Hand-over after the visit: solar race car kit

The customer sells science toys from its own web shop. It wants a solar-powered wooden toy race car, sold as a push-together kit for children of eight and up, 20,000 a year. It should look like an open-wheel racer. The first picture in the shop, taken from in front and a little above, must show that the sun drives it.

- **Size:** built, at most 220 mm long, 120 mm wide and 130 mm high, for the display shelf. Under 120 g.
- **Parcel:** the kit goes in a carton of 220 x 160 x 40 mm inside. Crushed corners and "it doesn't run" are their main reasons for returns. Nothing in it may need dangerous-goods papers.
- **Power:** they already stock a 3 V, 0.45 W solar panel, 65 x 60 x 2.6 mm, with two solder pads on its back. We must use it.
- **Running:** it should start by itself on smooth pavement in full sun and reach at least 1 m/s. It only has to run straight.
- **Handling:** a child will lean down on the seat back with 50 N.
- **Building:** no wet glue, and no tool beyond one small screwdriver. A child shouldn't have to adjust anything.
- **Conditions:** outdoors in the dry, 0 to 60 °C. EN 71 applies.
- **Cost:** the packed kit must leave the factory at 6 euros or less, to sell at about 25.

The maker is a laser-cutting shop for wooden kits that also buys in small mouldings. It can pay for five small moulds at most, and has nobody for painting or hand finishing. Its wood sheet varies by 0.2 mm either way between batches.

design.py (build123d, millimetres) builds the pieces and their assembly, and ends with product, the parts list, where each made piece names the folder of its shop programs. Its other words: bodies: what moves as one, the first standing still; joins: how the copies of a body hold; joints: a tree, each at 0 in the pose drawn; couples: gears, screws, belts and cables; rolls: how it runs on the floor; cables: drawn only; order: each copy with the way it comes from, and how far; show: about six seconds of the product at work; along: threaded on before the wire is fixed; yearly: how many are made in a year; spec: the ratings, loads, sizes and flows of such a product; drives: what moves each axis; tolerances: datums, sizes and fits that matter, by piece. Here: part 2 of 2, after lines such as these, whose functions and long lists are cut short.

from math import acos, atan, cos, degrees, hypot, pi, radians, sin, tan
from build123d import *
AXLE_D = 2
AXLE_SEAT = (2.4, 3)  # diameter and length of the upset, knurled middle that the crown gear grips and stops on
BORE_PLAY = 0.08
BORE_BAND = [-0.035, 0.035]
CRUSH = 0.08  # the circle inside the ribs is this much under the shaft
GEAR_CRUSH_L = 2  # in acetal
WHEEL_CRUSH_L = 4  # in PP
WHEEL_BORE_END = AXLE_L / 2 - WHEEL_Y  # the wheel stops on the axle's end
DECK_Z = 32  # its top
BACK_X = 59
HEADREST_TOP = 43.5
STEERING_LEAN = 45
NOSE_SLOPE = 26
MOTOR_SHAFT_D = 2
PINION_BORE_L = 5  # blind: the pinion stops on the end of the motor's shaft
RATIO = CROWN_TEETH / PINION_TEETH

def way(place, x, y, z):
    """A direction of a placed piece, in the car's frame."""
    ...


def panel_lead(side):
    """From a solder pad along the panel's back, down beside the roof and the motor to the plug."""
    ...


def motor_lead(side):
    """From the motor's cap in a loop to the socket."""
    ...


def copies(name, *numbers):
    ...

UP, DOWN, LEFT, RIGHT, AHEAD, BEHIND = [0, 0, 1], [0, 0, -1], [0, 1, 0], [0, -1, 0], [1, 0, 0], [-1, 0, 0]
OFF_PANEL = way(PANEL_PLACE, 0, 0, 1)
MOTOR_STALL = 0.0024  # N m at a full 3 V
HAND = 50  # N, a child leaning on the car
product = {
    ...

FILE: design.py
    "rolls": {"along": [1, 0, 0], "wheels": [["rear axle", "Wheel-1"], ["front axle", "Wheel-3"]], "driven_by": "rear axle"},
    # One rail: the solar panel, 3 V at 150 mA in full sun, which limits its own current. It feeds the motor (22 mA idle, 90 mA at the rated torque) directly:
    # plus pad, red lead, plug and socket (1 A), red motor lead, motor, and back by the two black leads to the minus pad. All leads are 28 AWG.
    # There is no driver, brake, encoder or sensor; shading the panel or pulling the plug stops the car.
    "cables": [panel_lead(1), panel_lead(-1), motor_lead(1), motor_lead(-1)],
    "order": [
        {"put": ["Deck-1"]},
        {"put": ["Motor-1", "Motor shaft-1"], "from": UP, "travel": 15},
        *[{"group": f"screw {n}", "steps": [{"put": [f"Motor screw-{n}"]}, {"put": [f"Motor washer-{n}"], "from": UP, "travel": 8}]} for n in (1, 2)],
        *[{"put": [f"@screw {n}"], "from": DOWN, "travel": 10} for n in (1, 2)],
        {"put": ["Pinion-1"], "from": DOWN, "travel": 10},  # with the motor's cap on the table
        {"put": copies("Gear fork", 1, 2), "from": DOWN, "travel": 10},
        {"group": "rear set", "steps": [{"put": ["Axle-1"]}, {"put": ["Crown gear-1"], "from": LEFT, "travel": 60},  # slides freely to the seat, and is pushed home on it
                                        {"put": ["Axle hanger-1"], "from": LEFT, "travel": 25}, {"put": ["Axle hanger-2"], "from": RIGHT, "travel": 25}]},
        {"put": ["@rear set"], "from": DOWN, "travel": 25},  # the hub goes between the forks, which leaves nothing to set
        {"group": "front set", "steps": [{"put": ["Axle-2"]}, {"put": ["Axle hanger-3"], "from": LEFT, "travel": 25}, {"put": ["Axle hanger-4"], "from": RIGHT, "travel": 25}]},
        {"put": ["@front set"], "from": DOWN, "travel": 25},
        {"put": copies("Wheel", 1, 3), "from": LEFT, "travel": 20},
        {"put": copies("Wheel", 2, 4), "from": RIGHT, "travel": 20},
        {"put": copies("Hub insert", 1, 3), "from": LEFT, "travel": 15},
        {"put": copies("Hub insert", 2, 4), "from": RIGHT, "travel": 15},
        {"put": ["Roll hoop-1"], "from": UP, "travel": 20},
        {"put": copies("Body side", 1, 2), "from": UP, "travel": 50},
        {"group": "seat", "steps": [{"put": ["Seat back-1"]}, {"put": ["Seat-1"], "from": AHEAD, "travel": 8}]},
        {"put": ["@seat"], "from": UP, "travel": 30},
        {"group": "dashboard", "steps": [{"put": ["Dashboard-1"]}, {"put": ["Steering column-1"], "from": BEHIND, "travel": 8},
                                         {"put": ["Steering wheel-1"], "from": way(Rot(0, -STEERING_LEAN, 0), 0, 0, 1), "travel": 8}]},
        {"put": ["@dashboard"], "from": UP, "travel": 30},
        {"put": ["Nose-1"], "from": way(Rot(0, NOSE_SLOPE, 0), 0, 0, 1), "travel": 15},
        {"put": ["Engine cover-1"], "from": UP, "travel": 40},
        {"put": ["Fin-1"], "from": UP, "travel": 55},
        {"put": ["Roof-1"], "from": UP, "travel": 15},
        {"put": ["Panel seat-1"], "from": OFF_PANEL, "travel": 10},
        {"put": copies("Wing post", 1, 2), "from": UP, "travel": 20},
        {"put": ["Rear wing-1"], "from": UP, "travel": 10},
        {"put": copies("Adhesive pad", 1, 2), "from": OFF_PANEL, "travel": 10},
        {"put": ["Panel board-1", "Panel cells-1", "Panel conductors-1"], "from": OFF_PANEL, "travel": 20},
        {"put": ["Plug-1", "Socket-1"], "from": UP, "travel": 15},  # the plug comes on the panel's leads and the socket on the motor's; they are pushed together last
    ],
    "show": [{"move": {"rear axle": 180}, "seconds": 1.5}, {"move": {"rear axle": 1080}, "seconds": 3.5, "steady": True}, {"move": {"rear axle": 1260}, "seconds": 1}],
    "tolerances": {name: {"features": [{"at": [0, 0, z], "d": d + over, "size": BORE_BAND} for over in (BORE_PLAY, -CRUSH)]}  # the bore, and the circle inside its ribs
                   for name, z, d in (("Wheel", WHEEL_BORE_END - WHEEL_CRUSH_L / 2, AXLE_D), ("Crown gear", AXLE_SEAT[1] / 2 - GEAR_CRUSH_L / 2, AXLE_SEAT[0]),
                                      ("Pinion", PINION_BORE_L - GEAR_CRUSH_L / 2, MOTOR_SHAFT_D))},
    "spec": {
        "grams": 90,
        "size": [193, 108, 98], "volts": 3, "watts": 0.45, "use": "toy, outdoor", "celsius": [0, 60],
        "loads": [{"joint": "rear axle", "newton_metres": MOTOR_STALL * RATIO},
                  {"on": "Seat back-1", "newtons": HAND, "way": DOWN, "at": [BACK_X, 0, DECK_Z + HEADREST_TOP]}],
    },
}
